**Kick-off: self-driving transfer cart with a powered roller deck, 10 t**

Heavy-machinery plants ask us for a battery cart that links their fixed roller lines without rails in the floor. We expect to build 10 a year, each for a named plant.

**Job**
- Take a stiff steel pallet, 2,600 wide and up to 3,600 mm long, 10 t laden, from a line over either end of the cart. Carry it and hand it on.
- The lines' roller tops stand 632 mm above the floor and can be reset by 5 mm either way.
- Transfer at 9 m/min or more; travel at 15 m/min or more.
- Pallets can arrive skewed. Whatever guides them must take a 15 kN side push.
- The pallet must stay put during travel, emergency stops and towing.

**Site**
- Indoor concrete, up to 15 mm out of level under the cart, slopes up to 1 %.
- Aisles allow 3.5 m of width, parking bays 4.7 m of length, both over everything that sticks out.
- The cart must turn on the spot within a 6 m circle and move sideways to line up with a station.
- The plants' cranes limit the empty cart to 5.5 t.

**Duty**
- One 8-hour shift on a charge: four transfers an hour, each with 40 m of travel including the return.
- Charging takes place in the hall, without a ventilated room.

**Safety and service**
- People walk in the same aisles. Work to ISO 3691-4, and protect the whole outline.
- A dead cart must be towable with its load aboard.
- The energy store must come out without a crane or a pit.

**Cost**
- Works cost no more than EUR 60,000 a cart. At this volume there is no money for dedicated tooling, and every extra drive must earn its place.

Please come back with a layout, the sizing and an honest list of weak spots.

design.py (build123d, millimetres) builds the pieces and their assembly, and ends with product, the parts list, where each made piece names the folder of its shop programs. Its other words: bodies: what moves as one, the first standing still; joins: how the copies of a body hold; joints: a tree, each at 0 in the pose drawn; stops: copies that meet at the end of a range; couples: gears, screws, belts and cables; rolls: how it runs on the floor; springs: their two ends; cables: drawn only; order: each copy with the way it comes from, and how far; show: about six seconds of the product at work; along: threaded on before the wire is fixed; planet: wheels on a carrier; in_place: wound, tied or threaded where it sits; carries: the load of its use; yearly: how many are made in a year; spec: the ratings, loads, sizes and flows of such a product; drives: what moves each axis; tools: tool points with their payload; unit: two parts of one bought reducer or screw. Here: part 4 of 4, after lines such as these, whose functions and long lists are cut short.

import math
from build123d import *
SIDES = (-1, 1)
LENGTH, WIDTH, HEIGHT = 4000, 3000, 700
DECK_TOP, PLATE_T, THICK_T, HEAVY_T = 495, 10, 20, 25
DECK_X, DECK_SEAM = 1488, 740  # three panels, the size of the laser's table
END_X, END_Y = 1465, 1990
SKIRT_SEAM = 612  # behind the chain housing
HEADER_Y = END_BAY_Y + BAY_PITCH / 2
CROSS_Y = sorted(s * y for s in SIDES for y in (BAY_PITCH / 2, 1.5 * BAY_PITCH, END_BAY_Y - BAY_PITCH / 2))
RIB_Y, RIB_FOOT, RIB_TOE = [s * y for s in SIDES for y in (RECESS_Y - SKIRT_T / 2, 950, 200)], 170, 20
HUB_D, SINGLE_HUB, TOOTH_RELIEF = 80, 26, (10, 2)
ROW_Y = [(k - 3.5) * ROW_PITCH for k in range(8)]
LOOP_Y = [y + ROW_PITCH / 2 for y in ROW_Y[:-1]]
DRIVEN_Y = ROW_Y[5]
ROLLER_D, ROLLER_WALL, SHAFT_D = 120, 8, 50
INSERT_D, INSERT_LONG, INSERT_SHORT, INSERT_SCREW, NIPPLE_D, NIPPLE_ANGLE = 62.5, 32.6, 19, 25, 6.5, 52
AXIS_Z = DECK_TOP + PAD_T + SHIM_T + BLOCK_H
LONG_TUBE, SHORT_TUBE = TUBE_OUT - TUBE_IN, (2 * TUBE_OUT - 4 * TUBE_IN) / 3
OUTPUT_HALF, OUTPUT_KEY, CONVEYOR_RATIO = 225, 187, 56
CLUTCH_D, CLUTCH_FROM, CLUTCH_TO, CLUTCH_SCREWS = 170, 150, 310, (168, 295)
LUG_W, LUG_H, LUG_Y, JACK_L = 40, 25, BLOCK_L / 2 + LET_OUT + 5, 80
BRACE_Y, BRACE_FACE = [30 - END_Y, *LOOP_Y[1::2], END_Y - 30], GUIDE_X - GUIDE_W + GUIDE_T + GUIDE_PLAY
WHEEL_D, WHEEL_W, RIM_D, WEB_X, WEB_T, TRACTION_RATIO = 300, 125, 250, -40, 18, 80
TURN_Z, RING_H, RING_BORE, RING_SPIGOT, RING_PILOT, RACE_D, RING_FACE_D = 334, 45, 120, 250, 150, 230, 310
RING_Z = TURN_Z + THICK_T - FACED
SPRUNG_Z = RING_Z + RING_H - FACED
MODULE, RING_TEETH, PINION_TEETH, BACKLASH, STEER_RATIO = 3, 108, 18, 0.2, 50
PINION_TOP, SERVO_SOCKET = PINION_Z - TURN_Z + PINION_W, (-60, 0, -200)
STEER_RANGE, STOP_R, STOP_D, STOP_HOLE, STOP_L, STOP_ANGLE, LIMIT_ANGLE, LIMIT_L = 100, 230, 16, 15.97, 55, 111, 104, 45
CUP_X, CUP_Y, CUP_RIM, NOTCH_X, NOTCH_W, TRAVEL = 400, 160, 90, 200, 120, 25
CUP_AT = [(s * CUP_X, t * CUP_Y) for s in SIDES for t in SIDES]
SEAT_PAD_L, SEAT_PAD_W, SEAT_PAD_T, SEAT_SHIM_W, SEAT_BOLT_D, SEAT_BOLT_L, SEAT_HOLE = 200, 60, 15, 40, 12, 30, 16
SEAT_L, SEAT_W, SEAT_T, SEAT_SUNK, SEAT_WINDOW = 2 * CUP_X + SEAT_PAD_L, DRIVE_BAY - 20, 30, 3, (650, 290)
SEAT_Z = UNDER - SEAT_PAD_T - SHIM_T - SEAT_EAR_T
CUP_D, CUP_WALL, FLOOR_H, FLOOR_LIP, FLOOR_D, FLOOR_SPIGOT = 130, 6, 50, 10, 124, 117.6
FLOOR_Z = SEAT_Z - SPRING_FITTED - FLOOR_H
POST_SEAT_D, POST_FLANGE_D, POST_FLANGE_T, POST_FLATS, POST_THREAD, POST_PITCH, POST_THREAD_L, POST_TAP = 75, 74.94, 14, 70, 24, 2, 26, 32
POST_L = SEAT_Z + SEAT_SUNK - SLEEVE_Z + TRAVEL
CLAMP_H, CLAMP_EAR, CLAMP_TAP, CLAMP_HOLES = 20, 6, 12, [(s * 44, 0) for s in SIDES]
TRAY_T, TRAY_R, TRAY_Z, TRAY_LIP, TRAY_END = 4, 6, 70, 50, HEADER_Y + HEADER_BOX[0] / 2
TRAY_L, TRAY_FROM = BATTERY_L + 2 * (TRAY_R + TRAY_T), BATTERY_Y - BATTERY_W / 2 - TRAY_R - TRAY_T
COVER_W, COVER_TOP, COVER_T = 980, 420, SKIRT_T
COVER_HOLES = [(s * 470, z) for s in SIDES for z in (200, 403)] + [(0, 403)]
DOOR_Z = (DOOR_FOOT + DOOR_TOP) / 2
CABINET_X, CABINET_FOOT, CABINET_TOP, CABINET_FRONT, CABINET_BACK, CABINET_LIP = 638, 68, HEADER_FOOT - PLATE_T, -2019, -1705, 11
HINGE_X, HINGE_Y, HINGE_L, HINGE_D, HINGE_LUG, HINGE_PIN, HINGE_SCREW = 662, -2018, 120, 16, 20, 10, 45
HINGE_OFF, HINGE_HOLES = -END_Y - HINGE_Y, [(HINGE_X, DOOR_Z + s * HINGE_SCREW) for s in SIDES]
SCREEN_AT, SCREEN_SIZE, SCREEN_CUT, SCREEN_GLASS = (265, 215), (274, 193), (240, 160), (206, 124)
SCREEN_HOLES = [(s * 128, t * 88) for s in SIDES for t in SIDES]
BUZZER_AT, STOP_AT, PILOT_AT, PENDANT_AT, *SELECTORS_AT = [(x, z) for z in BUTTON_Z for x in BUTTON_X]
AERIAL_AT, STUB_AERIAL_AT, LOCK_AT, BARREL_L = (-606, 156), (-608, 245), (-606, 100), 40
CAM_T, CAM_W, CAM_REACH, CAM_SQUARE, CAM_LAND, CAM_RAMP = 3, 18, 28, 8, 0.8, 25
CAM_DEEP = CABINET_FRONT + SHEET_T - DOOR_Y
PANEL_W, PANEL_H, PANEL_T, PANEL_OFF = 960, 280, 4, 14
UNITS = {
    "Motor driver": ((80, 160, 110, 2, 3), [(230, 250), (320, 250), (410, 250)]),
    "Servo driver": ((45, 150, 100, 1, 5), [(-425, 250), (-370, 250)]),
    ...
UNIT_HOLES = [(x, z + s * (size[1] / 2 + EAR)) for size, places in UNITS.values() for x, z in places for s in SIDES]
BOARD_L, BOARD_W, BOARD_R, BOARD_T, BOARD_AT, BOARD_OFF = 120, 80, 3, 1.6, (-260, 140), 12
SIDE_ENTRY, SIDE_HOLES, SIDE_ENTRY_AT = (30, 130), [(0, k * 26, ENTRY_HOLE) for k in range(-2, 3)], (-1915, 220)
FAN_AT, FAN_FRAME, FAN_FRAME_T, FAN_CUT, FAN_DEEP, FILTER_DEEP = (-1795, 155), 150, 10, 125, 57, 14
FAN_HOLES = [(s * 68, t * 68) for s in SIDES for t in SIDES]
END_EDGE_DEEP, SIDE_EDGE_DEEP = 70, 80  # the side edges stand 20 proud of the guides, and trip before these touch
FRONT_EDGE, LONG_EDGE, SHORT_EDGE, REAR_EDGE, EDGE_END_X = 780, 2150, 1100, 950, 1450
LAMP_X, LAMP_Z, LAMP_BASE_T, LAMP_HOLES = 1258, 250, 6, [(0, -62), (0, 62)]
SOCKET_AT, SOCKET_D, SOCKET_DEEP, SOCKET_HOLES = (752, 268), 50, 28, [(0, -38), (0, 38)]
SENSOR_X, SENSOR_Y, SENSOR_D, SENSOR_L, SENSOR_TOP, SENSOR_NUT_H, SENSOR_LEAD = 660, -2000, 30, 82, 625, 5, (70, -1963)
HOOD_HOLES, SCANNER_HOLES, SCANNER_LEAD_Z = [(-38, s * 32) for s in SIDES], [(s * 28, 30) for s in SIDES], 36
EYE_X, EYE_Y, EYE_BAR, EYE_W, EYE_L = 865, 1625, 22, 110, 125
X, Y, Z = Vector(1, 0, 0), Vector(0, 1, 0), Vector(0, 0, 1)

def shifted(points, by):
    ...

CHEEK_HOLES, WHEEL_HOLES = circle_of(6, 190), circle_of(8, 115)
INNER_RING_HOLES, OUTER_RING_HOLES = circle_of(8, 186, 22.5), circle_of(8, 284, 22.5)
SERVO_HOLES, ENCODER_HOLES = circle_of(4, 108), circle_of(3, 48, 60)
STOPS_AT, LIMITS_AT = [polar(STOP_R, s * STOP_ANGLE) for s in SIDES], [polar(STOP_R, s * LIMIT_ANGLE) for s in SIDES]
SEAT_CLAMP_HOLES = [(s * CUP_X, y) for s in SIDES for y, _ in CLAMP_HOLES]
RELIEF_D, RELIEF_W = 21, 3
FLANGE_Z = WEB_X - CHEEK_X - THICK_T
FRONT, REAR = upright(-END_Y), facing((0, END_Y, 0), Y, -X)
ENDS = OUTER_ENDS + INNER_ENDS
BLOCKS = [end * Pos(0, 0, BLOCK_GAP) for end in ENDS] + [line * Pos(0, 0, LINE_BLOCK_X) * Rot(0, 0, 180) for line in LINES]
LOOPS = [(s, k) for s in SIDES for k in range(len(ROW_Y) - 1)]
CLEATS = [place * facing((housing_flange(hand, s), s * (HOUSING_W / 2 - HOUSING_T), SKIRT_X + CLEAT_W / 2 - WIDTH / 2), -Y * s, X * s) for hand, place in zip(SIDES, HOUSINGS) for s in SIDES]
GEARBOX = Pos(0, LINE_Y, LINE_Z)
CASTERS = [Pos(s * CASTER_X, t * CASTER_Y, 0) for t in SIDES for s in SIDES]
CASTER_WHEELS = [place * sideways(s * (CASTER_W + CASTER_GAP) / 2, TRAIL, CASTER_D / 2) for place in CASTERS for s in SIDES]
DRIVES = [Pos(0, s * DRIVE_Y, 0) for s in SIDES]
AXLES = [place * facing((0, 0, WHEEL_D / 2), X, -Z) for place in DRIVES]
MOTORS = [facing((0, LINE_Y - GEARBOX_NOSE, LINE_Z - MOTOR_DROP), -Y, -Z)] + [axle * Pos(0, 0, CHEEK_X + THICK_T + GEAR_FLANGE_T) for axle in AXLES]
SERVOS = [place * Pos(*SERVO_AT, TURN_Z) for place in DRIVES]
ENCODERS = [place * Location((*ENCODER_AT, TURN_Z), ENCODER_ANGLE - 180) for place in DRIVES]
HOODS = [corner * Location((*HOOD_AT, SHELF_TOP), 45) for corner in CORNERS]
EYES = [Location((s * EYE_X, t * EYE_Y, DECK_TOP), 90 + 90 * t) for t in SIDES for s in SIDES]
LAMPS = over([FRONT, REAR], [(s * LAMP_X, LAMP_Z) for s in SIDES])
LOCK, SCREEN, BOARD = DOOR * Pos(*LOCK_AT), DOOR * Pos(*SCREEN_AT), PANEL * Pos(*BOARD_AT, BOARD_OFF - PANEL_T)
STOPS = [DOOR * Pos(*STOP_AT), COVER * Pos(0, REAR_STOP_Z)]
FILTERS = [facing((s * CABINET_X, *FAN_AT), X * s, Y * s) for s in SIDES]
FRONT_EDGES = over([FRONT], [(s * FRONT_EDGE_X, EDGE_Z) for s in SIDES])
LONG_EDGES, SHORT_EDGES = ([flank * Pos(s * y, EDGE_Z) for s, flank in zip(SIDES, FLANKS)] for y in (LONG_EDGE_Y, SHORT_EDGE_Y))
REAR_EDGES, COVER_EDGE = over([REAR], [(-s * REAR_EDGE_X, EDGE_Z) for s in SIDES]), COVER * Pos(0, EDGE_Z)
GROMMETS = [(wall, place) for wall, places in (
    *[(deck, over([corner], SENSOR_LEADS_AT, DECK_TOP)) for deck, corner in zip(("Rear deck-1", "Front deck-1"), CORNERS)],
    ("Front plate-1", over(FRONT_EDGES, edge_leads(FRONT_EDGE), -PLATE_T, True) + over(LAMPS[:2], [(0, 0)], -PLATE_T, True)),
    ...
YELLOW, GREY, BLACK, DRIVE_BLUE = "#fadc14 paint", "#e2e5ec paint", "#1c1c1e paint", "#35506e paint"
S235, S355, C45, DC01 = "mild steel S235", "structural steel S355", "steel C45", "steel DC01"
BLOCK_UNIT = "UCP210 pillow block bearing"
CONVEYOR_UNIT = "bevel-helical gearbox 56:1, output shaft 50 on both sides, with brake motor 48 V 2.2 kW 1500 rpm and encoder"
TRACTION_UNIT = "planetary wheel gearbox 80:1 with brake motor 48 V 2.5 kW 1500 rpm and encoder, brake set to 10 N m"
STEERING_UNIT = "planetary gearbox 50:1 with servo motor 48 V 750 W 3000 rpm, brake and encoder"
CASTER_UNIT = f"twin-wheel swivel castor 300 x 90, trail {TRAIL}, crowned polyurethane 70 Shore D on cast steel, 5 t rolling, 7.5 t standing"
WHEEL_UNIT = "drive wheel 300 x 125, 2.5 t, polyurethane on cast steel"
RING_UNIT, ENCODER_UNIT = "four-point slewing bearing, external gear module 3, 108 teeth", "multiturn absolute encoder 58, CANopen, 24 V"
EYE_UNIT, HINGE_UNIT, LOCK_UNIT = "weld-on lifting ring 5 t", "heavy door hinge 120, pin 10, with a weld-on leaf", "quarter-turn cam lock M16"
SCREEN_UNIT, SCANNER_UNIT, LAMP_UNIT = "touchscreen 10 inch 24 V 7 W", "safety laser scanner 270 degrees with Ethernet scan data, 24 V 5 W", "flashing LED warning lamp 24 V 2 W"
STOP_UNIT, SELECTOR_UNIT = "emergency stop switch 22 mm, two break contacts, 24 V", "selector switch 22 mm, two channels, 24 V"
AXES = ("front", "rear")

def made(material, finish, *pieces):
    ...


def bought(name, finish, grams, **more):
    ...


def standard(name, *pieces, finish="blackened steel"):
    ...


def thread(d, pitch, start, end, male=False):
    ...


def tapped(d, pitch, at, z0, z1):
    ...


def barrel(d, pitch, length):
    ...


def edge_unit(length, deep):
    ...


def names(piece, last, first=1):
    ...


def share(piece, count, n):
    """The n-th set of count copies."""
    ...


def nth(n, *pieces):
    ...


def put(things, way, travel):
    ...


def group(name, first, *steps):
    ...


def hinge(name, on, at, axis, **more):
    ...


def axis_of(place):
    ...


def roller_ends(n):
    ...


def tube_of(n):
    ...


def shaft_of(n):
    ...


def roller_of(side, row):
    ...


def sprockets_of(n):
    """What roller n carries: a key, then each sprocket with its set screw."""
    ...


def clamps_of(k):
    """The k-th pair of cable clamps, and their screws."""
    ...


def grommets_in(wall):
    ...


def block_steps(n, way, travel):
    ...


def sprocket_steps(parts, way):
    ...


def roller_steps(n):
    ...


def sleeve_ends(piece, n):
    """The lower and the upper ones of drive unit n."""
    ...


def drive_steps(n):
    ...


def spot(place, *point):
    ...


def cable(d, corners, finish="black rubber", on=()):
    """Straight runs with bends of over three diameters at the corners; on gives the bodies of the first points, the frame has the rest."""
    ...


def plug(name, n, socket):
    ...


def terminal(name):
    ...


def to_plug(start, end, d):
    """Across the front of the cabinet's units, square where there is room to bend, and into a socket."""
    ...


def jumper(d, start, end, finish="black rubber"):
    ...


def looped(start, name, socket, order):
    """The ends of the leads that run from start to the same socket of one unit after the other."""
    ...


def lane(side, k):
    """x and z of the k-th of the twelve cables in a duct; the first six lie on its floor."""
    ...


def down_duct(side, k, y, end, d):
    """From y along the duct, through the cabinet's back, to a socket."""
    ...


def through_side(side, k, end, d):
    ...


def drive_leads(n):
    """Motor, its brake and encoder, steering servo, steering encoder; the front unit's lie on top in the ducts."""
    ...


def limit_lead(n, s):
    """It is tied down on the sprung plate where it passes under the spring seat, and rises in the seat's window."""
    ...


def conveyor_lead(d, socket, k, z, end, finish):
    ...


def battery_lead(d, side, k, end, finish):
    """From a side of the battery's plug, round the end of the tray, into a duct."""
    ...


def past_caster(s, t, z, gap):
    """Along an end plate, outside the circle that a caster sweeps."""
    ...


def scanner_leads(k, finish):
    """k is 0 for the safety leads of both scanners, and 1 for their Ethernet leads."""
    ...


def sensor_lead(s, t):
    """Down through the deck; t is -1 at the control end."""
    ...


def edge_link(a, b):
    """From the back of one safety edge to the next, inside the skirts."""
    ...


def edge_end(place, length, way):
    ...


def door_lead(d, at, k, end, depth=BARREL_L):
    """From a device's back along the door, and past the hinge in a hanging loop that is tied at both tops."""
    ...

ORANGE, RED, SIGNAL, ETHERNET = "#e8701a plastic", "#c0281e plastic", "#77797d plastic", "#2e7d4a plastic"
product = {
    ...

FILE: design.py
    "pieces": {
        **made(S355, YELLOW, "Main beam", "Cross beam", "Centre beam", "Header beam", "Header tie", "Caster plate", "Guide brace", "Chain rail", "Towing eye"),
        **made(S235, YELLOW, "Seat pad", "Motor plate", "Line shelf", "Jack lug", "Front deck", "Middle deck", "Rear deck", "Eye rib", "Skirt rib", "Left front skirt", "Left rear skirt",
               "Right front skirt", "Right rear skirt", "Front plate", "Rear plate", "Scanner shelf", "Edge bar", "Cleat", "Hanger", "Pad", "Sensor bracket",
               "Guide cover", "Guide cap", "Lap strip", "Left housing", "Right housing", "Battery tray", "Battery cover"),
        **made(DC01, YELLOW, "Cable duct"),
        **made(S235, "steel", "Long tube", "Short tube", "End disc"),
        **made(C45, "steel", "Roller shaft", "Driven shaft", "Idler shaft", "Line shaft"),
        **made(C45, "blackened steel", "Double sprocket", "Single sprocket", "Pinion", "Encoder gear"),
        **made(C45, "chrome", "Guide post"),
        **made(S355, BLACK, "Sprung plate", "Spring cup", "Cup floor", "Scanner hood"),
        **made(S355, "blackened steel", "Guide sleeve"),
        **made(S235, BLACK, "Spring seat", "Turning plate", "Cheek", "Gusset"),
        **made("galvanised steel DX51D", "zinc steel", "Shim", "Seat shim"),
        **made("spring steel", "#b3261e paint", "Spring"),
        **made(DC01, GREY, "Cabinet shell", "Cabinet roof", "Cabinet side", "Door"),
        **made(S235, "zinc steel", "Mounting plate", "Stop washer", "Nut bar"),
        **made(DC01, "zinc steel", "Lock cam"),
        **made("rubber EPDM", "black rubber", "Back entry", "Side entry"),
        **made("foam", "black rubber", "Door gasket"),
        **made("FR4", "green", "Interface board"),
        "Eye saddle": bought(EYE_UNIT, YELLOW, 400, material=S355),
        "Lifting eye": bought(EYE_UNIT, YELLOW, 1200, material=S355),
        "Pillow block": bought(BLOCK_UNIT, "#3f524c paint", 2300, material="cast iron"),
        "Bearing insert": bought(BLOCK_UNIT, "blackened steel", 500, threads=[thread(10, 1.5, (INSERT_D / 2, 0, -INSERT_SCREW), (SHAFT_D / 2, 0, -INSERT_SCREW))]),
        "Grease cap": bought("dust cap for grease nipples DIN 71412", "#3fd9a8 plastic", 1, material="LDPE"),
        "Loop chain": bought("roller chain ISO 606 16B-1, 56 links", "#4b4a38 paint", 3850),
        "Riser chain": bought("roller chain ISO 606 16B-1, 48 links", "#4b4a38 paint", 3300),
        "Long key": bought("parallel key DIN 6885 A 14x9x50", "steel", 46),
        "Twin key": bought("parallel key DIN 6885 A 14x9x100", "steel", 96),
        "Pinion key": bought("parallel key DIN 6885 A 6x6x28", "steel", 8),
        "Conveyor gearbox": bought(CONVEYOR_UNIT, DRIVE_BLUE, 32000),
        "Output shaft": bought(CONVEYOR_UNIT, "steel", 14000),
        "Slip clutch": bought("friction torque limiter with gear coupling, bores 50, set to 450 N m", "blackened steel", 11000,
                              threads=[thread(10, 1.5, (-HUB_D / 2, 0, z), (-SHAFT_D / 2, 0, z)) for z in CLUTCH_SCREWS]),
        "Conveyor stator": bought(CONVEYOR_UNIT, DRIVE_BLUE, 13000),
        "Conveyor rotor": bought(CONVEYOR_UNIT, "steel", 7000),
        "Conveyor brake": bought(CONVEYOR_UNIT, BLACK, 4000),
        "Conveyor encoder": bought(CONVEYOR_UNIT, "aluminium", 200),
        "Caster base": bought(CASTER_UNIT, "zinc steel", 21000),
        "Caster fork": bought(CASTER_UNIT, "#b3261e paint", 29000),
        "Caster wheel": bought(CASTER_UNIT, "#77797d paint", 13000),
        "Caster tyre": bought(CASTER_UNIT, "#c8641e plastic", 2100),
        "Guide bush": bought("plain bush ISO 3547 50x55x40, steel lined with PTFE", "zinc steel", 125),
        "Wiper": bought("rod wiper 50x58x5", "black rubber", 4, material="rubber NBR"),
        "Gear ring": bought(RING_UNIT, "blackened steel", 10500, threads=tapped(12, 1.75, OUTER_RING_HOLES, RING_H, 6)),
        "Inner ring": bought(RING_UNIT, "steel", 9500),
        "Wheel gearbox": bought(TRACTION_UNIT, DRIVE_BLUE, 11000),
        "Wheel flange": bought(TRACTION_UNIT, "steel", 10000, threads=tapped(12, 1.75, WHEEL_HOLES, FLANGE_Z, FLANGE_Z + 20)),
        "Traction stator": bought(TRACTION_UNIT, DRIVE_BLUE, 14000),
        "Traction rotor": bought(TRACTION_UNIT, "steel", 7000),
        "Traction brake": bought(TRACTION_UNIT, BLACK, 4000),
        "Traction encoder": bought(TRACTION_UNIT, "aluminium", 200),
        "Wheel hub": bought(WHEEL_UNIT, "#77797d paint", 15000),
        "Drive tyre": bought(WHEEL_UNIT, "#c8641e plastic", 3100),
        "Steering gearbox": bought(STEERING_UNIT, "aluminium", 3000),
        "Steering shaft": bought(STEERING_UNIT, "steel", 1500, threads=tapped(6, 1, [(0, 0)], PINION_TOP - 0.5, PINION_TOP - 16)),
        "Pinion washer": bought("large washer 6.4 x 30 x 1.5", "zinc steel", 8),
        "Steering stator": bought(STEERING_UNIT, BLACK, 2800),
        "Steering rotor": bought(STEERING_UNIT, "steel", 900),
        "Steering encoder": bought(ENCODER_UNIT, "aluminium", 300, threads=tapped(4, 0.7, ENCODER_HOLES, 0, -8)),
        "Encoder shaft": bought(ENCODER_UNIT, "steel", 60),
        "Stop pin": bought("dowel pin ISO 8734 16x55 m6", "steel", 86),
        "Limit switch": bought("inductive limit switch M12x1, 24 V", "chrome", 25, threads=[thread(12, 1, (0, 0, 0), (0, 0, LIMIT_L - 4), True)]),
        "Battery": bought("LiFePO4 traction battery 48 V 330 Ah with protection circuit, thermistors, fuse 300 A, CAN and plug", "#3a3d42 paint", 150000),
        "Weld nut": bought("weld nut DIN 929 M12", YELLOW, 14, material=S235, threads=tapped(12, 1.75, [(0, 0)], 0, 10)),
        "Filter fan": bought("filter fan 24 V 6 W 60 m3/h, cut-out 125", "#c9cbc8 plastic", 550, threads=tapped(4, 0.7, FAN_HOLES, 0, 8)),
        "Outlet filter": bought("outlet filter, cut-out 125", "#c9cbc8 plastic", 150, threads=tapped(4, 0.7, FAN_HOLES, 0, 8)),
        "Motor driver": bought("motor driver 48 V 150 A peak, CANopen, brake output, 24 V logic, safe torque off and safe speed", BLACK, 1800),
        "Servo driver": bought("servo driver 48 V 60 A peak, CANopen, brake output, 24 V logic, safe torque off", BLACK, 700),
        "Main breaker": bought("two-pole main switch and circuit breaker 48 V 200 A with fused charging and control taps", "#d8d8d2 plastic", 900),
        "Contactor": bought("contactor 48 V 250 A, 400 A for a minute, coil 24 V, with mirror contact", "#2c2c2e plastic", 650),
        "Precharge unit": bought("precharge relay 48 V with resistor 10 ohm 100 W, coil 24 V", "aluminium", 250),
        "Release relay": bought("safety relay 24 V 6 A, two channels, force-guided, with feedback contact", "#d8d8d2 plastic", 120),
        "Power block": bought("fused two-pole distribution block 48 V 250 A", "#77797d plastic", 600),
        "Converter": bought("DC/DC converter 48 V to 24 V 15 A with enable input", "aluminium", 500),
        "Fuse block": bought("electronic fuse terminal 24 V 20 A, eight channels, each set from 1 to 4 A", "#77797d plastic", 200),
        "Safety controller": bought("safety controller 24 V, two-channel", "#f2c410 plastic", 450),
        "PLC": bought("PLC 24 V with CANopen, Ethernet and radio remote receiver", "#4a5560 plastic", 550),
        "Wireless client": bought("wireless LAN client 24 V 5 W", "#2c4a6e plastic", 300),
        "Navigation computer": bought("laser navigation computer 24 V 25 W with gyro, fanless", "aluminium", 900),
        "Hinge leaf": bought(HINGE_UNIT, "zinc steel", 400, material=S235,
                             threads=[thread(8, 1.25, *[(0, y, HINGE_L / 2 + s * HINGE_SCREW) for y in (HINGE_OFF, HINGE_OFF - 13)]) for s in SIDES]),
        "Hinge knuckle": bought(HINGE_UNIT, GREY, 120, material=S235),
        "Lock barrel": bought(LOCK_UNIT, "chrome", 12, threads=barrel(16, 1, CAM_DEEP - 0.5)),
        "Lock spindle": bought(LOCK_UNIT, "blackened steel", 10, threads=tapped(4, 0.7, [(0, 0)], 0.3 - CAM_DEEP - CAM_T, -1)),
        "Lock nut": bought("lock nut M16x1", "zinc steel", 5, threads=tapped(16, 1, [(0, 0)], 0, 4)),
        "Cam washer": bought("washer ISO 7093 M4", "zinc steel", 1),
        "Touchscreen": bought(SCREEN_UNIT, "#b4b2b0 plastic", 900, threads=tapped(4, 0.7, SCREEN_HOLES, 0, 7)),
        "Screen glass": bought(SCREEN_UNIT, "#f1f0ff plastic", 150),
        "Buzzer": bought("panel buzzer 22 mm 24 V 20 mA", "black plastic", 40, threads=barrel(22, 1.5, 20)),
        "Stop body": bought(STOP_UNIT, "#f0a030 plastic", 50, threads=barrel(22, 1.5, 20)),
        "Stop mushroom": bought(STOP_UNIT, "#e62a28 plastic", 15),
        "Pendant socket": bought("pendant socket 22 mm, 12 pins, with its cap", "steel", 90, threads=barrel(22, 1.5, 20)),
        "Selector body": bought(SELECTOR_UNIT, "aluminium", 50, threads=barrel(22, 1.5, 20)),
        "Selector knob": bought(SELECTOR_UNIT, "black plastic", 8),
        "Aerial": bought("wireless LAN aerial with panel base", "black plastic", 160, threads=barrel(22, 1.5, 20)),
        "Stub aerial": bought("stub aerial 433 MHz", "black plastic", 15, threads=barrel(10, 0.75, 16)),
        "Pilot lamp": bought("pilot lamp 10 mm, LED 24 V 15 mA", "#4a78c8 plastic", 10, threads=barrel(10, 0.75, 20)),
        "Panel nut": bought("ring nut M22x1.5", "black plastic", 4, threads=tapped(22, 1.5, [(0, 0)], 0, 7)),
        "Lamp base": bought(LAMP_UNIT, "white plastic", 70),
        "Lamp lens": bought(LAMP_UNIT, "#e01414 plastic", 50),
        "Charging socket": bought("charging socket 48 V 60 A with pilot contact and flap", "#2a2a2c plastic", 260, threads=tapped(6, 1, SOCKET_HOLES, 0, 9)),
        "Front edge": edge_unit(FRONT_EDGE, END_EDGE_DEEP),
        "Long edge": edge_unit(LONG_EDGE, SIDE_EDGE_DEEP),
        "Short edge": edge_unit(SHORT_EDGE, SIDE_EDGE_DEEP),
        "Rear edge": edge_unit(REAR_EDGE, END_EDGE_DEEP),
        "Cover edge": edge_unit(COVER_W, END_EDGE_DEEP),
        "Grommet": bought("push-in cable grommet 16", "black rubber", 2, material="rubber EPDM"),
        "Deck sensor": bought("inductive sensor M30x1.5, 24 V, 15 mm range", "chrome", 150, threads=barrel(SENSOR_D, 1.5, SENSOR_L - 14)),
        "Sensor nut": bought("sensor nut M30x1.5", "chrome", 20, threads=tapped(SENSOR_D, 1.5, [(0, 0)], 0, SENSOR_NUT_H)),
        "Scanner base": bought(SCANNER_UNIT, "#d4d6dc paint", 350, threads=[thread(6, 1, (0, *p), (10, *p)) for p in SCANNER_HOLES]),
        "Scanner head": bought(SCANNER_UNIT, "#10161e plastic", 200),
        "Cable clamp": bought("cable clamp 68 x 20 with foam pad", "black plastic", 20, material="PA6"),
        "Block bolt": bought("serrated flange bolt DIN 6921 M16x40", "blackened steel", 125, threads=barrel(16, 2, 40)),
        "Line bolt": bought("serrated flange bolt DIN 6921 M16x60", "blackened steel", 155, threads=barrel(16, 2, 60)),
        "Seat bolt": bought(f"serrated flange bolt DIN 6921 M{SEAT_BOLT_D}x{SEAT_BOLT_L}", "blackened steel", 50, threads=barrel(SEAT_BOLT_D, 1.75, SEAT_BOLT_L)),
        "Guide screw": bought("low-head cap screw DIN 7984 M10x16", "blackened steel", 17, threads=barrel(10, 1.5, 16)),
        **standard("ISO4017 M16x55", "Gearbox bolt"),
        **standard("ISO4017 M16x40", "Caster bolt"),
        **standard("ISO4017 M16x35", "Post bolt"),
        **standard(f"ISO4017 M12x{JACK_L}", "Jack screw", finish="zinc steel"),
        **standard("ISO4032 M12", "Jack nut", finish="zinc steel"),
        **standard("ISO4762 M12x45", "Outer ring screw"),
        **standard("ISO4762 M12x40", "Inner ring screw"),
        **standard("ISO4762 M12x35", "Cheek screw", "Wheel screw"),
        **standard("ISO4762 M12x20", "Battery screw"),
        **standard("ISO4762 M8x30", "Servo screw"),
        **standard("ISO4762 M8x16", "Cover screw"),
        **standard("ISO4762 M8x12", "Housing screw", "Cabinet screw"),
        **standard("ISO4762 M6x20", "End edge screw"),
        **standard("ISO4762 M6x16", "Side edge screw", "Cover edge screw", "Socket screw", "Clamp screw"),
        **standard("ISO4762 M6x12", "Panel screw"),
        **standard("ISO4762 M6x10", "Scanner screw"),
        **standard("ISO4762 M5x8", "Hood screw"),
        **standard("ISO4762 M4x25", "Encoder screw"),
        **standard("ISO4762 M4x16", "Lamp screw", finish="zinc steel"),
        **standard("ISO4762 M4x8", "Unit screw", "Screen screw", "Filter screw", "Cam screw", finish="zinc steel"),
        **standard("ISO4762 M8x20", "Hinge screw", finish="zinc steel"),
        **standard("ISO4762 M3x8", "Board screw", finish="zinc steel"),
        **standard("ISO7380 M6x12", "Pinion screw"),
        **standard("ISO4026 M10x16", "Sprocket screw", "Line screw"),
        **standard("ISO4026 M10x8", "Insert screw"),
        **standard("ISO4026 M4x8", "Gear screw"),
        **standard("ISO4035 M12x1", "Limit nut", finish="zinc steel"),
        **standard("ISO4035 M10x0.75", "Small nut", finish="zinc steel"),
        **standard(f"STANDOFF M6x{PANEL_OFF}", "Panel standoff", finish="zinc steel"),
        **standard(f"STANDOFF M3x{BOARD_OFF}", "Board standoff", finish="zinc steel"),
    },
}
product["pieces"]["Guide post"]["threads"] = [thread(POST_THREAD, POST_PITCH, (0, 0, RELIEF_W), (0, 0, POST_THREAD_L), True), *tapped(16, 2, [(0, 0)], -POST_L, POST_TAP - POST_L)]
product["pieces"]["Spring seat"]["threads"] = tapped(POST_THREAD, POST_PITCH, CUP_AT, SEAT_SUNK, SEAT_T) + tapped(6, 1, SEAT_CLAMP_HOLES, 0, CLAMP_TAP)
product["pieces"]["Sprung plate"]["threads"] = tapped(12, 1, LIMITS_AT, 0, HEAVY_T)

ROLLERS, BOTH, FOUR = range(1, 18), list(zip((1, 2), AXES)), range(1, 5)
DECKS, SKIRTS = nth(1, "Front deck", "Middle deck", "Rear deck"), [nth(1, f"{side} front skirt", f"{side} rear skirt") for side in ("Left", "Right")]
CROSS_NAMES, END_PLATES = ["Header beam-1", *names("Cross beam", 6), "Header beam-2"], nth(1, "Front plate", "Rear plate")


def deck_at(y):
    return DECKS[(y > -DECK_SEAM) + (y > DECK_SEAM)]


def welds(pairs):
    return [[a, b, "weld"] for a, b in pairs]


def next_row(row):
    """The row that drives this one."""
    return row + (1 if ROW_Y[row] < DRIVEN_Y else -1)


product |= {
    "bodies": {
        "frame": ["Main beam-1"],
        "conveyor": ["Output shaft-1", *names("Slip clutch", 2), *names("Line shaft", 2), *names("Line screw", 4), *names("Long key", 20, 15), *names("Single sprocket", 4, 3),
                     *names("Sprocket screw", 20, 19), *names("Bearing insert", 36, 35), *names("Insert screw", 36, 35)],
        "conveyor rotor": ["Conveyor rotor-1"],
        **{f"roller {n}": [tube_of(n), shaft_of(n), *[copy for e in roller_ends(n) for copy in nth(e, "End disc", "Bearing insert", "Insert screw")], *sprockets_of(n)] for n in ROLLERS},
        **{f"{axis} {body}": parts for n, axis in BOTH for body, parts in {
            "carrier": [*nth(n, "Sprung plate", "Gear ring"), *share("Spring cup", 4, n), *share("Cup floor", 4, n), *share("Guide sleeve", 4, n),
                        *sum(sleeve_ends("Guide bush", n) + sleeve_ends("Wiper", n), []),
                        *share("Stop pin", 2, n), *share("Limit switch", 2, n), *share("Limit nut", 2, n), *share("Outer ring screw", 8, n)],
            "steering": [*nth(n, "Turning plate", "Inner ring", "Cheek", "Wheel gearbox", "Traction stator", "Traction brake", "Traction encoder",
                              "Steering gearbox", "Steering stator", "Steering encoder"),
                         f"Stop pin-{4 + n}", *share("Gusset", 2, n), *share("Inner ring screw", 8, n), *share("Cheek screw", 6, n), *share("Servo screw", 4, n),
                         *share("Encoder screw", 3, n), *sum(clamps_of(n), [])],
            "wheel": [*nth(n, "Wheel flange", "Wheel hub", "Drive tyre"), *share("Wheel screw", 8, n)],
            "traction rotor": nth(n, "Traction rotor"),
            "pinion": nth(n, "Steering shaft", "Pinion", "Pinion key", "Pinion washer", "Pinion screw"),
            "steering rotor": nth(n, "Steering rotor"),
            "encoder": nth(n, "Encoder shaft", "Encoder gear", "Gear screw")}.items()},
        **{f"caster {n}": nth(n, "Caster fork") for n in FOUR},
        **{f"caster wheel {n}": nth(n, "Caster wheel", "Caster tyre") for n in range(1, 9)},
        **{f"eye {n}": nth(n, "Lifting eye") for n in FOUR},
        "door": [*nth(1, "Door", "Door gasket", "Hinge knuckle", "Lock barrel", "Lock nut", "Touchscreen", "Screen glass", "Buzzer", "Stop body", "Stop mushroom", "Pendant socket", "Aerial",
                      "Stub aerial", "Pilot lamp"), *names("Screen screw", 4), *names("Selector body", 2), *names("Selector knob", 2), *names("Panel nut", 6), *names("Small nut", 2)],
        "lock": nth(1, "Lock spindle", "Lock cam", "Cam washer", "Cam screw"),
    },
    # All welds are MAG fillets; the long seams of deck, skirts and ducts are stitched
    "joins": [
        *welds((beam, main) for beam in CROSS_NAMES for main in names("Main beam", 2)),
        *welds((tie, CROSS_NAMES[k + j]) for tie, k in (("Header tie-1", 0), ("Centre beam-1", 2), ("Centre beam-2", 3), ("Motor plate-1", 4), ("Header tie-2", 6)) for j in (0, 1)),
        *welds((f"Towing eye-{n}", f"Header beam-{n}") for n in (1, 2)),
        *welds((f"Caster plate-{n}", beam) for n in FOUR for beam in (f"Main beam-{2 - n % 2}", *CROSS_NAMES[6 * (n > 2):][:2])),
        *welds((pad, other) for n, k in enumerate((1, 2, 5, 6), 1) for pad in share("Seat pad", 2, n) for other in (CROSS_NAMES[k], DECKS[2 * (n > 2)])),
        *welds((deck, main) for deck in DECKS for main in names("Main beam", 2) + names("Edge bar", 2)),
        *welds((deck_at(y), beam) for y, beam in zip([-HEADER_Y, *CROSS_Y, HEADER_Y], CROSS_NAMES)),
        *welds((rib, f"Main beam-{n}") for n in (1, 2) for rib in share("Skirt rib", 6, n) + share("Guide brace", 5, n) + nth(n, "Line shelf")),
        *welds((f"Guide brace-{5 * n + k + 1}", deck_at(s * y)) for n, s in enumerate(SIDES) for k, y in enumerate(BRACE_Y)),
        *welds((f"Line shelf-{n}", other) for n in (1, 2) for other in (*SKIRTS[n - 1], f"Jack lug-{n}")),
        *welds((SKIRTS[n][s * y > SKIRT_SEAM], f"Skirt rib-{6 * n + k + 1}") for n, s in enumerate(SIDES) for k, y in enumerate(RIB_Y)),
        *welds((pair[k], DECKS[2 * k]) for pair in SKIRTS for k in (0, 1)),
        *welds((END_PLATES[k], other) for k in (0, 1) for other in (DECKS[2 * k], SKIRTS[0][k], SKIRTS[1][k])),
        *welds((f"Scanner shelf-{k + 1}", other) for k in (0, 1) for other in (END_PLATES[k], SKIRTS[k][k])),
        *welds((f"Cleat-{n}", SKIRTS[n > 2][n in (2, 3)]) for n in FOUR),
        *welds((hanger, "Header beam-1") for hanger in names("Hanger", 2)),
        *welds((f"Pad-{n}", deck_at(end.position.Y)) for n, end in enumerate(ENDS, 1)),
        *welds((f"Chain rail-{n}", deck_at(LOOP_Y[k])) for n, (_, k) in enumerate(LOOPS, 1)),
        *welds(("Battery tray-1", other) for other in (DECKS[2], "Header beam-2", *names("Weld nut", 2))),
        *welds((f"Cable duct-{n}", beam) for n in FOUR for beam in (CROSS_NAMES[1:4] if n % 2 else CROSS_NAMES[4:7])),
        *welds((part, DECKS[2 * (n > 2)]) for n in FOUR for part in nth(n, "Eye saddle", "Eye rib", "Sensor bracket")),

        *welds((f"Guide cover-{n}", other) for n in FOUR for other in (f"Guide cap-{n}", f"Lap strip-{1 + (n > 2)}")),
        *welds(share("Guide cover", 2, n) for n in (1, 2)),
        *welds((f"End disc-{e}", other) for n in ROLLERS for e in roller_ends(n) for other in (shaft_of(n), tube_of(n))),
        *welds((f"Cheek-{n}", f"Turning plate-{n}") for n in (1, 2)),
        *welds((gusset, other) for n in (1, 2) for gusset in share("Gusset", 2, n) for other in nth(n, "Cheek", "Turning plate")),
        *welds((side, wall) for side in names("Cabinet side", 2) for wall in nth(1, "Cabinet shell", "Cabinet roof")),
        *welds([nth(1, "Cabinet roof", "Cabinet shell"), nth(1, "Hinge knuckle", "Door")]),
        *welds((cup, f"Sprung plate-{n}") for n in (1, 2) for cup in share("Spring cup", 4, n)),
        *welds(nth(k, "Cup floor", "Spring cup") for k in range(1, 9)),
        *[[*nth(k, "Guide sleeve", "Cup floor"), "press"] for k in range(1, 9)],
        *[[part, f"Guide sleeve-{k}", "press"] for k in range(1, 9) for end in (k, k + 8) for part in nth(end, "Guide bush", "Wiper")],
        *[[pin, f"Sprung plate-{n}", "press"] for n in (1, 2) for pin in share("Stop pin", 2, n)],
        *[[f"Stop pin-{4 + n}", f"Turning plate-{n}", "press"] for n in (1, 2)],
        *[[f"Grommet-{n}", wall, "press"] for n, (wall, _) in enumerate(GROMMETS, 1)],
        *[[*nth(n, "Grease cap", "Pillow block"), "press"] for n in range(1, len(BLOCKS) + 1)],
        *[[post, "Cabinet shell-1", "press"] for post in names("Panel standoff", 4)],
        *[[post, "Mounting plate-1", "press"] for post in names("Board standoff", 4)],
        *[[entry, wall, "glue"] for entry, wall in zip(names("Back entry", 2) + names("Side entry", 2), 2 * ["Cabinet shell-1"] + names("Cabinet side", 2))],
        ["Door gasket-1", "Door-1", "glue"],
    ],
    # The carriers are the drive wheels' suspension. The door ends against the safety edge beside its hinge. The middle roller of row six idles.
    "joints": [
        hinge("conveyor", "frame", GEARBOX.position, X),
        hinge("conveyor rotor", "frame", MOTORS[0].position, Y),
        *[hinge(f"roller {n}", "frame", spot(ENDS[roller_ends(n)[0] - 1], 0, 0, -(LONG_TUBE if n <= 14 else SHORT_TUBE) / 2), X) for n in ROLLERS],
        *[joint for n, axis in BOTH for joint in (
            {**hinge(f"{axis} carrier", "frame", spot(DRIVES[n - 1], 0, 0, SPRUNG_Z), Z), "type": "slide", "range": [-TRAVEL, TRAVEL]},
            hinge(f"{axis} steering", f"{axis} carrier", spot(DRIVES[n - 1], 0, 0, RING_Z + RING_H / 2), Z, range=[-STEER_RANGE, STEER_RANGE]),
            hinge(f"{axis} wheel", f"{axis} steering", AXLES[n - 1].position, X),
            hinge(f"{axis} traction rotor", f"{axis} steering", MOTORS[n].position, X),
            hinge(f"{axis} pinion", f"{axis} steering", SERVOS[n - 1].position, Z),
            hinge(f"{axis} steering rotor", f"{axis} steering", spot(SERVOS[n - 1], 0, 0, -180), Z),
            hinge(f"{axis} encoder", f"{axis} steering", ENCODERS[n - 1].position, Z))],
        *[hinge(f"caster {n}", "frame", spot(CASTERS[n - 1], 0, 0, 355), Z) for n in FOUR],
        *[hinge(f"caster wheel {n}", f"caster {(n + 1) // 2}", place.position, X) for n, place in enumerate(CASTER_WHEELS, 1)],
        *[hinge(f"eye {n}", "frame", spot(place, 0, 0, EYE_BAR / 2), place.x_axis.direction, range=[0, 180], holds_by="hand") for n, place in enumerate(EYES, 1)],
        hinge("door", "frame", (HINGE_X, HINGE_Y, DOOR_Z), Z, range=[0, 90], after={"lock": 90}),
        hinge("lock", "door", LOCK.position, -Y, range=[0, 90], holds_by=nth(1, "Lock spindle", "Lock barrel")),
    ],
    "stops": [{"joint": f"{axis} carrier", "at": at, "between": between} for n, axis in BOTH
              for at, between in ((-TRAVEL, nth(4 * n, "Guide sleeve", "Stop washer")), (TRAVEL, [f"Spring cup-{4 * n}", f"Spring seat-{n}"]))],
    "springs": [{"copy": f"Spring-{4 * n - 3 + k}", "from": [f"{axis} carrier", list(spot(DRIVES[n - 1], *at, FLOOR_Z + FLOOR_H))], "to": ["frame", list(spot(DRIVES[n - 1], *at, SEAT_Z))]}
                for n, axis in BOTH for k, at in enumerate(CUP_AT)],
    "couples": [
        {"follows": "conveyor rotor", "drive": "conveyor", "ratio": CONVEYOR_RATIO, "between": nth(1, "Conveyor rotor", "Output shaft"), "unit": True},
        *[{"follows": f"roller {14 + n}", "drive": "conveyor", "between": [f"Single sprocket-{n}", f"Single sprocket-{2 + n}"], "belt": f"Riser chain-{n}"} for n in (1, 2)],
        *[{"follows": f"roller {roller_of(s, row)}", "drive": f"roller {roller_of(s, next_row(row))}", "belt": f"Loop chain-{LOOPS.index((s, min(row, next_row(row)))) + 1}",
           "between": [f"Double sprocket-{roller_of(s, k)}" for k in (row, next_row(row))]} for s in SIDES for row in (4, 3, 2, 1, 0, 6, 7)],
        *[couple for n, axis in BOTH for couple in (
            {"follows": f"{axis} traction rotor", "drive": f"{axis} wheel", "ratio": TRACTION_RATIO, "between": nth(n, "Traction rotor", "Wheel flange"), "unit": True},
            {"follows": f"{axis} pinion", "drive": f"{axis} steering", "ratio": RING_TEETH / PINION_TEETH, "between": nth(n, "Pinion", "Gear ring"), "planet": True},
            {"follows": f"{axis} encoder", "drive": f"{axis} steering", "ratio": RING_TEETH / PINION_TEETH, "between": nth(n, "Encoder gear", "Gear ring"), "planet": True},
            {"follows": f"{axis} steering rotor", "drive": f"{axis} pinion", "ratio": STEER_RATIO, "between": nth(n, "Steering rotor", "Steering shaft"), "unit": True})],
    ],
    # Conveyor: 14 N m x 56 x 0.94, held by its driver to 480 N m, or 8 kN at the rollers: under the wheel brakes' 12 kN; 10.1 m/min.
    # Its clutches slip at 15 kN in all, over the load's 10 kN in a stop.
    # Wheels: 15.9 N m x 80 x 0.91, 17.7 m/min; brakes 10 N m x 80 / 0.91. Steering: 2.39 N m x 300 x 0.85, held to half the motor's speed.
    "drives": [
        {"joint": "conveyor", "by": nth(1, "Conveyor stator", "Conveyor rotor"), "rated": 480, "peak": 480, "speed": 160, "brake": True},
        *[{"joint": f"{axis} wheel", "by": nth(n, "Traction stator", "Traction rotor"), "rated": 1150, "peak": 2300, "speed": 112, "brake": True} for n, axis in BOTH],
        *[{"joint": f"{axis} steering", "by": nth(n, "Steering stator", "Steering rotor"), "rated": 610, "peak": 1220, "speed": 30, "brake": True} for n, axis in BOTH],
    ],
    "rolls": {"along": [0, 1, 0], "wheels": [[f"{axis} wheel", f"Drive tyre-{n}"] for n, axis in BOTH] + [[f"caster wheel {n}", f"Caster tyre-{n}"] for n in range(1, 9)]},
    "tools": [{"on": "Middle deck-1", "at": [0, 0, AXIS_Z + ROLLER_D / 2], "payload_kg": 10000}],
    "carries": [{"on": [tube_of(n) for n in (*range(3, 11), 15, 16, 17)], "newtons": 98100}],
    # The loads are a stiff pallet coming on over a station that is too low, with all 10 t on the end row
    "spec": {"size": [WIDTH, LENGTH, HEIGHT], "grams": 4850000, "volts": 48, "run_hours": 8,
             "loads": [{"on": tube_of(roller_of(s, 7)), "newtons": 49050, "way": [0, 0, -1]} for s in SIDES]},
    # 48 V: battery of 330 Ah with its own protection and fuse, leads of 95 mm2 (90 C, 230 A in the duct) -> two-pole main breaker 200 A -> two contactors in series
    #   -> fused power block, over single cores of 70 mm2. Travel takes 163 A, and 320 A for seconds; the conveyor runs only at rest.
    #   Motor drivers 1 and 2 feed the traction motors (60 A, 120 A peak), driver 3 the conveyor motor (52 A, held to 34 A), over cores of 16 mm2 (90 C, 80 A);
    #   each has a second lead for the motor's brake and encoder. The servo drivers feed the steering servos (19 A, 38 A peak) and their
    #   brakes over one hybrid lead each, and read the absolute encoders. The charging socket (60 A) ends at the breaker's charging tap.
    #   The precharge unit lies across contactor 2, and fills the drivers' capacitors with 5 A before that one closes.
    # 24 V: converter, 15 A, on the breaker's control tap; selector 1 switches it, and so the cart, on and off -> 2.5 mm2 -> fuse block. Each of its
    #   branches has a fuse under what its lead bears (0.75 mm2, 6 A; touchscreen and fan 0.34 mm2, 4 A): safety controller 4 A, release relay 4 A,
    #   navigation computer 3 A, PLC 2 A, interface board 2 A, wireless client 1 A, touchscreen 1 A, and the fan, which keeps the cabinet's 350 W within 12 K of the hall, 1 A.
    #   The board switches the four lamps and the buzzer, and feeds the pilot lamp and the two front deck sensors. The PLC reads the two rear deck sensors, the four
    #   steering limit switches, the pendant's keys and the battery's state, and commands the five drivers over CAN.
    # Tow: selector 2 (automatic, hand, tow) and the pendant's three-position enabling switch go to the safety controller, in two channels each. In tow it keeps the
    #   contactors open, and works the release relay only while that switch is held and the cart stays under 3 m/min. The relay lifts the two traction brakes (2.5 A);
    #   a stop button, an edge, a scanner's docking field or letting go drops it. It has no lead to driver 3, so the conveyor's brake always holds the load.
    # Guidance: both scanners send their scans over Ethernet to the navigation computer, which matches them to its map and to the station's outline.
    # Stop: both stop buttons, both scanners, the ring of nine safety edges, the charging socket's pilot contact and the contactors' mirror contacts go to the
    #   safety controller. One lead from it brings every driver its 24 V logic supply and both channels of safe torque off, so the encoders stay alive.
    #   A scanner or a charging plug stops the drives on a ramp and then takes their torque off; a button or an edge also drops both contactors and the release relay, and all brakes fall in.
    #   Where the scanners' fields are cut back for docking, the drivers hold a safe 3 m/min, from which the laden cart stops in 7 mm, within the edges' stroke.
    # Both poles float against the frame. Battery, breaker and contactor leads are single cores; every other cable carries its own return.
    "cables": [
        battery_lead(18, 1, 7, plug("Main breaker", 1, 0), RED),
        battery_lead(18, 1, 1, plug("Main breaker", 1, 1), "black rubber"),
        battery_lead(5, -1, 8, plug("PLC", 1, 4), SIGNAL),
        jumper(15, plug("Main breaker", 1, 4), plug("Contactor", 1, 0), RED),
        jumper(15, plug("Contactor", 1, 1), plug("Contactor", 2, 0), RED),
        jumper(15, plug("Contactor", 2, 1), plug("Power block", 1, 0), RED),
        jumper(15, plug("Main breaker", 1, 5), plug("Power block", 1, 7)),
        *[jumper(5, plug("Precharge unit", 1, k), plug("Contactor", 2, k), RED) for k in (0, 1)],
        *[jumper(14, plug("Power block", 1, 2 + n), plug("Motor driver", n, 2)) for n in (1, 2, 3)],
        *[jumper(9, plug("Power block", 1, n), plug("Servo driver", n, 3)) for n in (1, 2)],
        jumper(7, plug("Main breaker", 1, 2), plug("Converter", 1, 0)),
        jumper(7, plug("Converter", 1, 2), plug("Fuse block", 1, 8)),
        cable(14, [spot(FRONT, *SOCKET_AT, -SOCKET_DEEP), (SOCKET_AT[0], SIDE_ENTRY_AT[0], SOCKET_AT[1]), *through_side(1, 4, plug("Main breaker", 1, 3), 14)]),
        cable(4, [*[spot(FRONT * Pos(0, -16), *SOCKET_AT, -deep) for deep in (SOCKET_DEEP, 70)], *through_side(1, 3, plug("Safety controller", 1, 2), 4)], SIGNAL),
        *[jumper(5, plug("Fuse block", 1, k), end) for k, end in ((0, plug("Navigation computer", 1, 5)), (1, plug("Wireless client", 1, 2)), (2, plug("PLC", 1, 16)),
                                                                 (5, plug("Safety controller", 1, 12)), (3, terminal("supply")), (6, plug("Release relay", 1, 2)))],
        cable(4, [*[spot(FILTERS[1], -55, 55, -deep) for deep in (FAN_DEEP, FAN_DEEP + 30)], *to_plug(Vector(500, -1880, 190), plug("Fuse block", 1, 7), 4)]),
        *[jumper(4, plug("Safety controller", 1, 14 + 2 * n + k), plug("Contactor", n, 2 + k), SIGNAL) for n in (1, 2) for k in (0, 1)],
        *[jumper(4, a, b, SIGNAL) for start, unit, socket, order in (
            (plug("PLC", 1, 9), "Motor driver", 3, (1, 2, 3)), (plug("Safety controller", 1, 11), "Motor driver", 4, (1, 2, 3)), (plug("Release relay", 1, 1), "Motor driver", 5, (1, 2)),
            (plug("PLC", 1, 5), "Servo driver", 2, (2, 1)), (plug("Safety controller", 1, 9), "Servo driver", 4, (2, 1))) for a, b in looped(start, unit, socket, order)],
        *[jumper(4, a, b, SIGNAL) for a, b in (
            (plug("PLC", 1, 10), plug("Navigation computer", 1, 2)), (plug("PLC", 1, 14), plug("Safety controller", 1, 8)), (plug("PLC", 1, 15), terminal("control")),
            (plug("Wireless client", 1, 1), plug("Navigation computer", 1, 1)), (plug("Safety controller", 1, 14), plug("Precharge unit", 1, 2)),
            (plug("Safety controller", 1, 13), plug("Release relay", 1, 0)))],
        *[lead for n in (1, 2) for lead in (*drive_leads(n), limit_lead(n, -1), limit_lead(n, 1))],
        conveyor_lead(19, 0, 2, 125, plug("Motor driver", 3, 0), ORANGE),
        conveyor_lead(8, 1, 4, 170, plug("Motor driver", 3, 1), SIGNAL),
        *[lead for k, finish in enumerate(("black rubber", ETHERNET)) for lead in scanner_leads(k, finish)],
        cable(5, [spot(STOPS[1], 0, 0, -BARREL_L), spot(STOPS[1], 0, 0, -70), (-TRAY_L / 2 + 60, TRAY_END + 15, lane(-1, 2)[1]), *down_duct(-1, 2, TRAY_END + 15, plug("Safety controller", 1, 1), 5)]),
        *[cable(4, [*sensor_lead(s, -1), (s * (CABINET_X + 45), SIDE_ENTRY_AT[0], 320), *through_side(s, 2, terminal("sensors") + X * 5 * s, 4)]) for s in SIDES],
        *[cable(4, [*sensor_lead(s, 1), (lane(s, 11)[0], HEADER_Y + 25, 330), *down_duct(s, 11, HEADER_Y + 25, plug("PLC", 1, socket), 4)]) for s, socket in zip(SIDES, (8, 13))],
        *[cable(5, [place.position, spot(place, 0, 0, -30), *past_caster(s, -1, LAMP_Z - 10, 20), *through_side(s, 1, terminal("lamps") + X * 2 * s, 5)]) for s, place in zip(SIDES, LAMPS)],
        *[cable(5, [place.position, spot(place, 0, 0, -30), *down_duct(s, 5, END_Y - 30, terminal("lamps") + X * 3 * s, 5)]) for s, place in zip((1, -1), LAMPS[2:])],
        *[lead for s, front, long, short, rear in zip(SIDES, FRONT_EDGES, LONG_EDGES, SHORT_EDGES, REAR_EDGES) for lead in (
            cable(4, [edge_end(front, FRONT_EDGE, -X * s).position, spot(edge_end(front, FRONT_EDGE, -X * s), 0, 0, -50), *through_side(s, 0, plug("Safety controller", 1, 4 + 3 * (s > 0)), 4)]),
            edge_link(edge_end(front, FRONT_EDGE, X * s), edge_end(long, LONG_EDGE, -Y)),
            edge_link(edge_end(long, LONG_EDGE, Y), edge_end(short, SHORT_EDGE, -Y)),
            edge_link(edge_end(short, SHORT_EDGE, Y), edge_end(rear, REAR_EDGE, X * s)),
            edge_link(edge_end(rear, REAR_EDGE, -X * s), edge_end(COVER_EDGE, COVER_W, X * s)))],
        door_lead(4, STOP_AT, 0, plug("Safety controller", 1, 5)),
        door_lead(4, BUZZER_AT, 1, terminal("buzzer")),
        door_lead(4, PILOT_AT, 2, terminal("pilot"), 20),
        *[door_lead(4, shifted([PENDANT_AT], (4 * s, 0))[0], 3 + (s > 0), end) for s, end in zip(SIDES, (plug("PLC", 1, 6), plug("Safety controller", 1, 10)))],
        door_lead(4, SELECTORS_AT[0], 5, plug("Converter", 1, 1)),
        door_lead(4, SELECTORS_AT[1], 6, plug("Safety controller", 1, 6)),
        door_lead(4, SCREEN_AT, 7, plug("PLC", 1, 18), 32),
        door_lead(4, shifted([SCREEN_AT], (40, 0))[0], 8, plug("Fuse block", 1, 4), 32),
        door_lead(4, AERIAL_AT, 9, plug("Wireless client", 1, 0)),
        door_lead(4, STUB_AERIAL_AT, 10, plug("PLC", 1, 7), 16),
    ],
    "order": [
        {"put": ["Main beam-1"]}, put(CROSS_NAMES, X, 30), put("Main beam-2", X, 30),
        put([*names("Centre beam", 2), *names("Header tie", 2), "Motor plate-1", *names("Caster plate", 4)], Z, 220),
        put("Towing eye-1", -Y, 30), put("Towing eye-2", Y, 30),
        *[group(f"deck {n}", DECKS[2 * n - 2], put(share("Eye rib", 2, n), -Z, 20)) for n in (1, 2)], *[put(deck, Z, 80) for deck in ("@deck 1", DECKS[1], "@deck 2")],
        *[step for n, s in zip((1, 2), SIDES) for step in (put(share("Guide brace", 5, n), -Z, 220), put(share("Skirt rib", 6, n), X * s - Z, 40), *[put(part, X * s, 90) for part in SKIRTS[n - 1]], put(f"Edge bar-{n}", X * s, 30),
                                                        put(share("Cleat", 2, n), X * s, 60), put(f"Line shelf-{n}", -Z, 200), put(f"Jack lug-{n}", -Z, 30))],
        *[step for k, s in enumerate(SIDES) for step in (put(END_PLATES[k], Y * s, 30), put(f"Scanner shelf-{k + 1}", (X + Y) * s, 300))],
        put(names("Pad", 34) + names("Chain rail", 14) + names("Sensor bracket", 4), Z, 30), put(names("Hanger", 2), -Z, 30), put(names("Seat pad", 8), -Z, 200),
        put("Battery tray-1", -Z, 420), put(names("Weld nut", 2), -Z, 20),
        put(["Cable duct-1", "Cable duct-3"], -Z, 50), put(["Cable duct-2", "Cable duct-4"], -Z, 50),
        *[put(nth(n, "Eye saddle", "Lifting eye"), Z, 40) for n in FOUR],
        *[put(grommets_in(wall), axis_of(place), 20) for wall, place in dict(GROMMETS).items() if wall != "Battery cover-1"],
        put(names("Front edge", 2), -Y, 30), put(names("Rear edge", 2), Y, 30), put(names("End edge screw", 4), Y, 25), put(names("End edge screw", 8, 5), -Y, 25),
        *[step for n, s in zip((1, 2), SIDES) for step in (put(nth(n, "Long edge", "Short edge"), X * s, 80),
                                                        put(share("Side edge screw", 4, n) + names("Side edge screw", 8 + 3 * n, 6 + 3 * n), -X * s, 25))],
        put("Charging socket-1", -Y, 40), put(names("Socket screw", 2), Y, 45),
        *[put(nth(n, "Lamp base", "Lamp lens"), axis_of(place), 20) for n, place in enumerate(LAMPS, 1)], put(names("Lamp screw", 4), -Y, 60), put(names("Lamp screw", 8, 5), Y, 60),
        *[step for n, hood in enumerate(HOODS, 1) for step in (
            group(f"scanner {n}", f"Scanner hood-{n}", put(nth(n, "Scanner base", "Scanner head"), hood.x_axis.direction, 120), put(share("Scanner screw", 2, n), -hood.x_axis.direction, 20)),
            put(f"@scanner {n}", hood.x_axis.direction, 200), *[put(screw, Z, 20) for screw in share("Hood screw", 2, n)])],
        *[put(share("Sensor nut", 2, n), Y * s, 60) for n, s in zip((3, 4), SIDES)], put(names("Deck sensor", 4), Z, 70), put(names("Sensor nut", 4), Z, 40),
        *[put([*nth(n, "Caster base", "Caster fork"), *share("Caster wheel", 2, n), *share("Caster tyre", 2, n)], -Z, 300) for n in FOUR], put(names("Caster bolt", 16), -Z, 50),
        *drive_steps(1), *drive_steps(2),
        *[group(f"line shaft {n}", f"Line shaft-{n}", put(f"Long key-{16 + n}", Z, 20)) for n in (1, 2)],
        group("line drive", nth(1, "Conveyor gearbox", "Output shaft", "Conveyor stator", "Conveyor rotor", "Conveyor brake", "Conveyor encoder"), put(names("Long key", 16, 15), Z, 20),
              *[step for n, s in zip((1, 2), SIDES) for step in (put(f"Slip clutch-{n}", X * s, 90), put(f"@line shaft {n}", X * s, 90),
                                                              put([f"Line screw-{n}", f"Line screw-{n + 2}"], -Z, 25), *block_steps(34 + n, X * s, 150), put(f"Long key-{18 + n}", Z, 20))]),
        {"put": names("Nut bar", 2), "path": [[0, 250, 0], [0, 0, -200]]}, *[{"put": [f"Nut bar-{n}"], "path": [[80 * s, 0, 0], [0, 0, -120]]} for n, s in zip((3, 4), SIDES)],
        put("@line drive", -Z, 300), put(names("Gearbox bolt", 4) + names("Line bolt", 4), -Z, 70),
        *[step for n in (1, 2) for step in (group(f"jack {n}", f"Jack screw-{n}", put(f"Jack nut-{n}", -Y, 55)), put(f"@jack {n}", Y, 45))],
        *[step for n, s in zip((1, 2), SIDES) for step in sprocket_steps([f"Single sprocket-{2 + n}", f"Sprocket screw-{18 + n}"], X * s)],
        put("Battery-1", Y, 520), put(names("Battery screw", 2), Z, 30),
        group("cover", "Battery cover-1", put(grommets_in("Battery cover-1"), -Y, 20), put("Cover edge-1", Y, 30), put(names("Cover edge screw", 2), -Y, 25),
              put(nth(2, "Stop body", "Stop mushroom"), Y, 50), put("Panel nut-7", -Y, 45)),
        put("@cover", Y, 60), put(names("Cover screw", len(COVER_HOLES)), Y, 25),
        put(names("Shim", 34), Z, 20), *[step for n in ROLLERS for step in roller_steps(n)], put(names("Block bolt", 68), Z, 60),
        # The chains are laid on open and closed by their connecting links. The loops run at fixed centres, their slack on the rails; the jack screws tighten the rising chains
        *[{"put": chains, "in_place": "opened"} for chains in (names("Loop chain", 14), names("Riser chain", 2))],
        *[step for n, s, housing in zip((1, 2), SIDES, nth(1, "Left housing", "Right housing")) for step in (
            put(housing, X * s, 90), *[put(share("Housing screw", 2, k), -axis_of(CLEATS[k - 1]), 20) for k in (2 * n - 1, 2 * n)],
            group(f"guide {n}", f"Guide cover-{2 * n - 1}", put(f"Guide cover-{2 * n}", Y * s, 20), put(f"Guide cap-{2 * n - 1}", -Y * s, 20), put(f"Guide cap-{2 * n}", Y * s, 20),
                  put(f"Lap strip-{n}", X * s, 20)),
            put(f"@guide {n}", Z, 240), put(share("Guide screw", 8, n), X * s, 25))],
        group("panel", "Mounting plate-1", put(names("Board standoff", 4), Y, 20), put("Interface board-1", -Y, 20), put(names("Board screw", 4), -Y, 15),
              put([copy for name, (_, places) in UNITS.items() for copy in names(name, len(places))], -Y, 30), put(names("Unit screw", len(UNIT_HOLES)), -Y, 130)),
        group("cabinet", "Cabinet shell-1", put("Cabinet roof-1", Z, 20), put("Cabinet side-1", -X, 20), put("Cabinet side-2", X, 20),
              put(names("Panel standoff", 4), Y, 20), put(names("Back entry", 2), Y, 10),
              put("Side entry-1", -X, 10), put("Side entry-2", X, 10), put("Outlet filter-1", -X, 30), put("Filter fan-1", X, 70),
              *[put(share("Filter screw", 4, n), -X * s, 15) for n, s in zip((1, 2), SIDES)], put("@panel", -Y, 320), put(names("Panel screw", 4), -Y, 20)),
        put("@cabinet", -Z, 330), put(names("Cabinet screw", 4), -Z, 40),
        group("door", "Door-1", put(nth(1, "Hinge leaf", "Hinge knuckle"), X, 30), put("Door gasket-1", Y, 20),
              put(nth(1, "Touchscreen", "Screen glass"), -Y, 40), put(names("Screen screw", 4), Y, 40),
              put(nth(1, "Stop body", "Stop mushroom"), -Y, 45), *[put(nth(n, "Selector body", "Selector knob"), -Y, 45) for n in (1, 2)],
              put(nth(1, "Lock barrel", "Lock spindle"), -Y, 20), put(nth(1, "Buzzer", "Pendant socket", "Pilot lamp", "Stub aerial"), -Y, 45), put("Aerial-1", -Y, 45),
              put([*names("Panel nut", 6), *names("Small nut", 2), "Lock nut-1"], Y, 45), *[put(part, Y, 15) for part in nth(1, "Lock cam", "Cam washer", "Cam screw")]),
        {"put": ["@door"], "path": [[0, 0, 8], [0, -80, 0]]}, put(names("Hinge screw", 2), Y, 45),
    ],
    "show": [
        {"move": {"front steering": 90, "rear steering": 90}, "seconds": 1.5},
        {"move": {"front steering": 0, "rear steering": 0}, "seconds": 1},
        {"move": {"roll": -700}, "seconds": 2},
        {"move": {"conveyor": 480}, "seconds": 3, "steady": True},
    ],
}
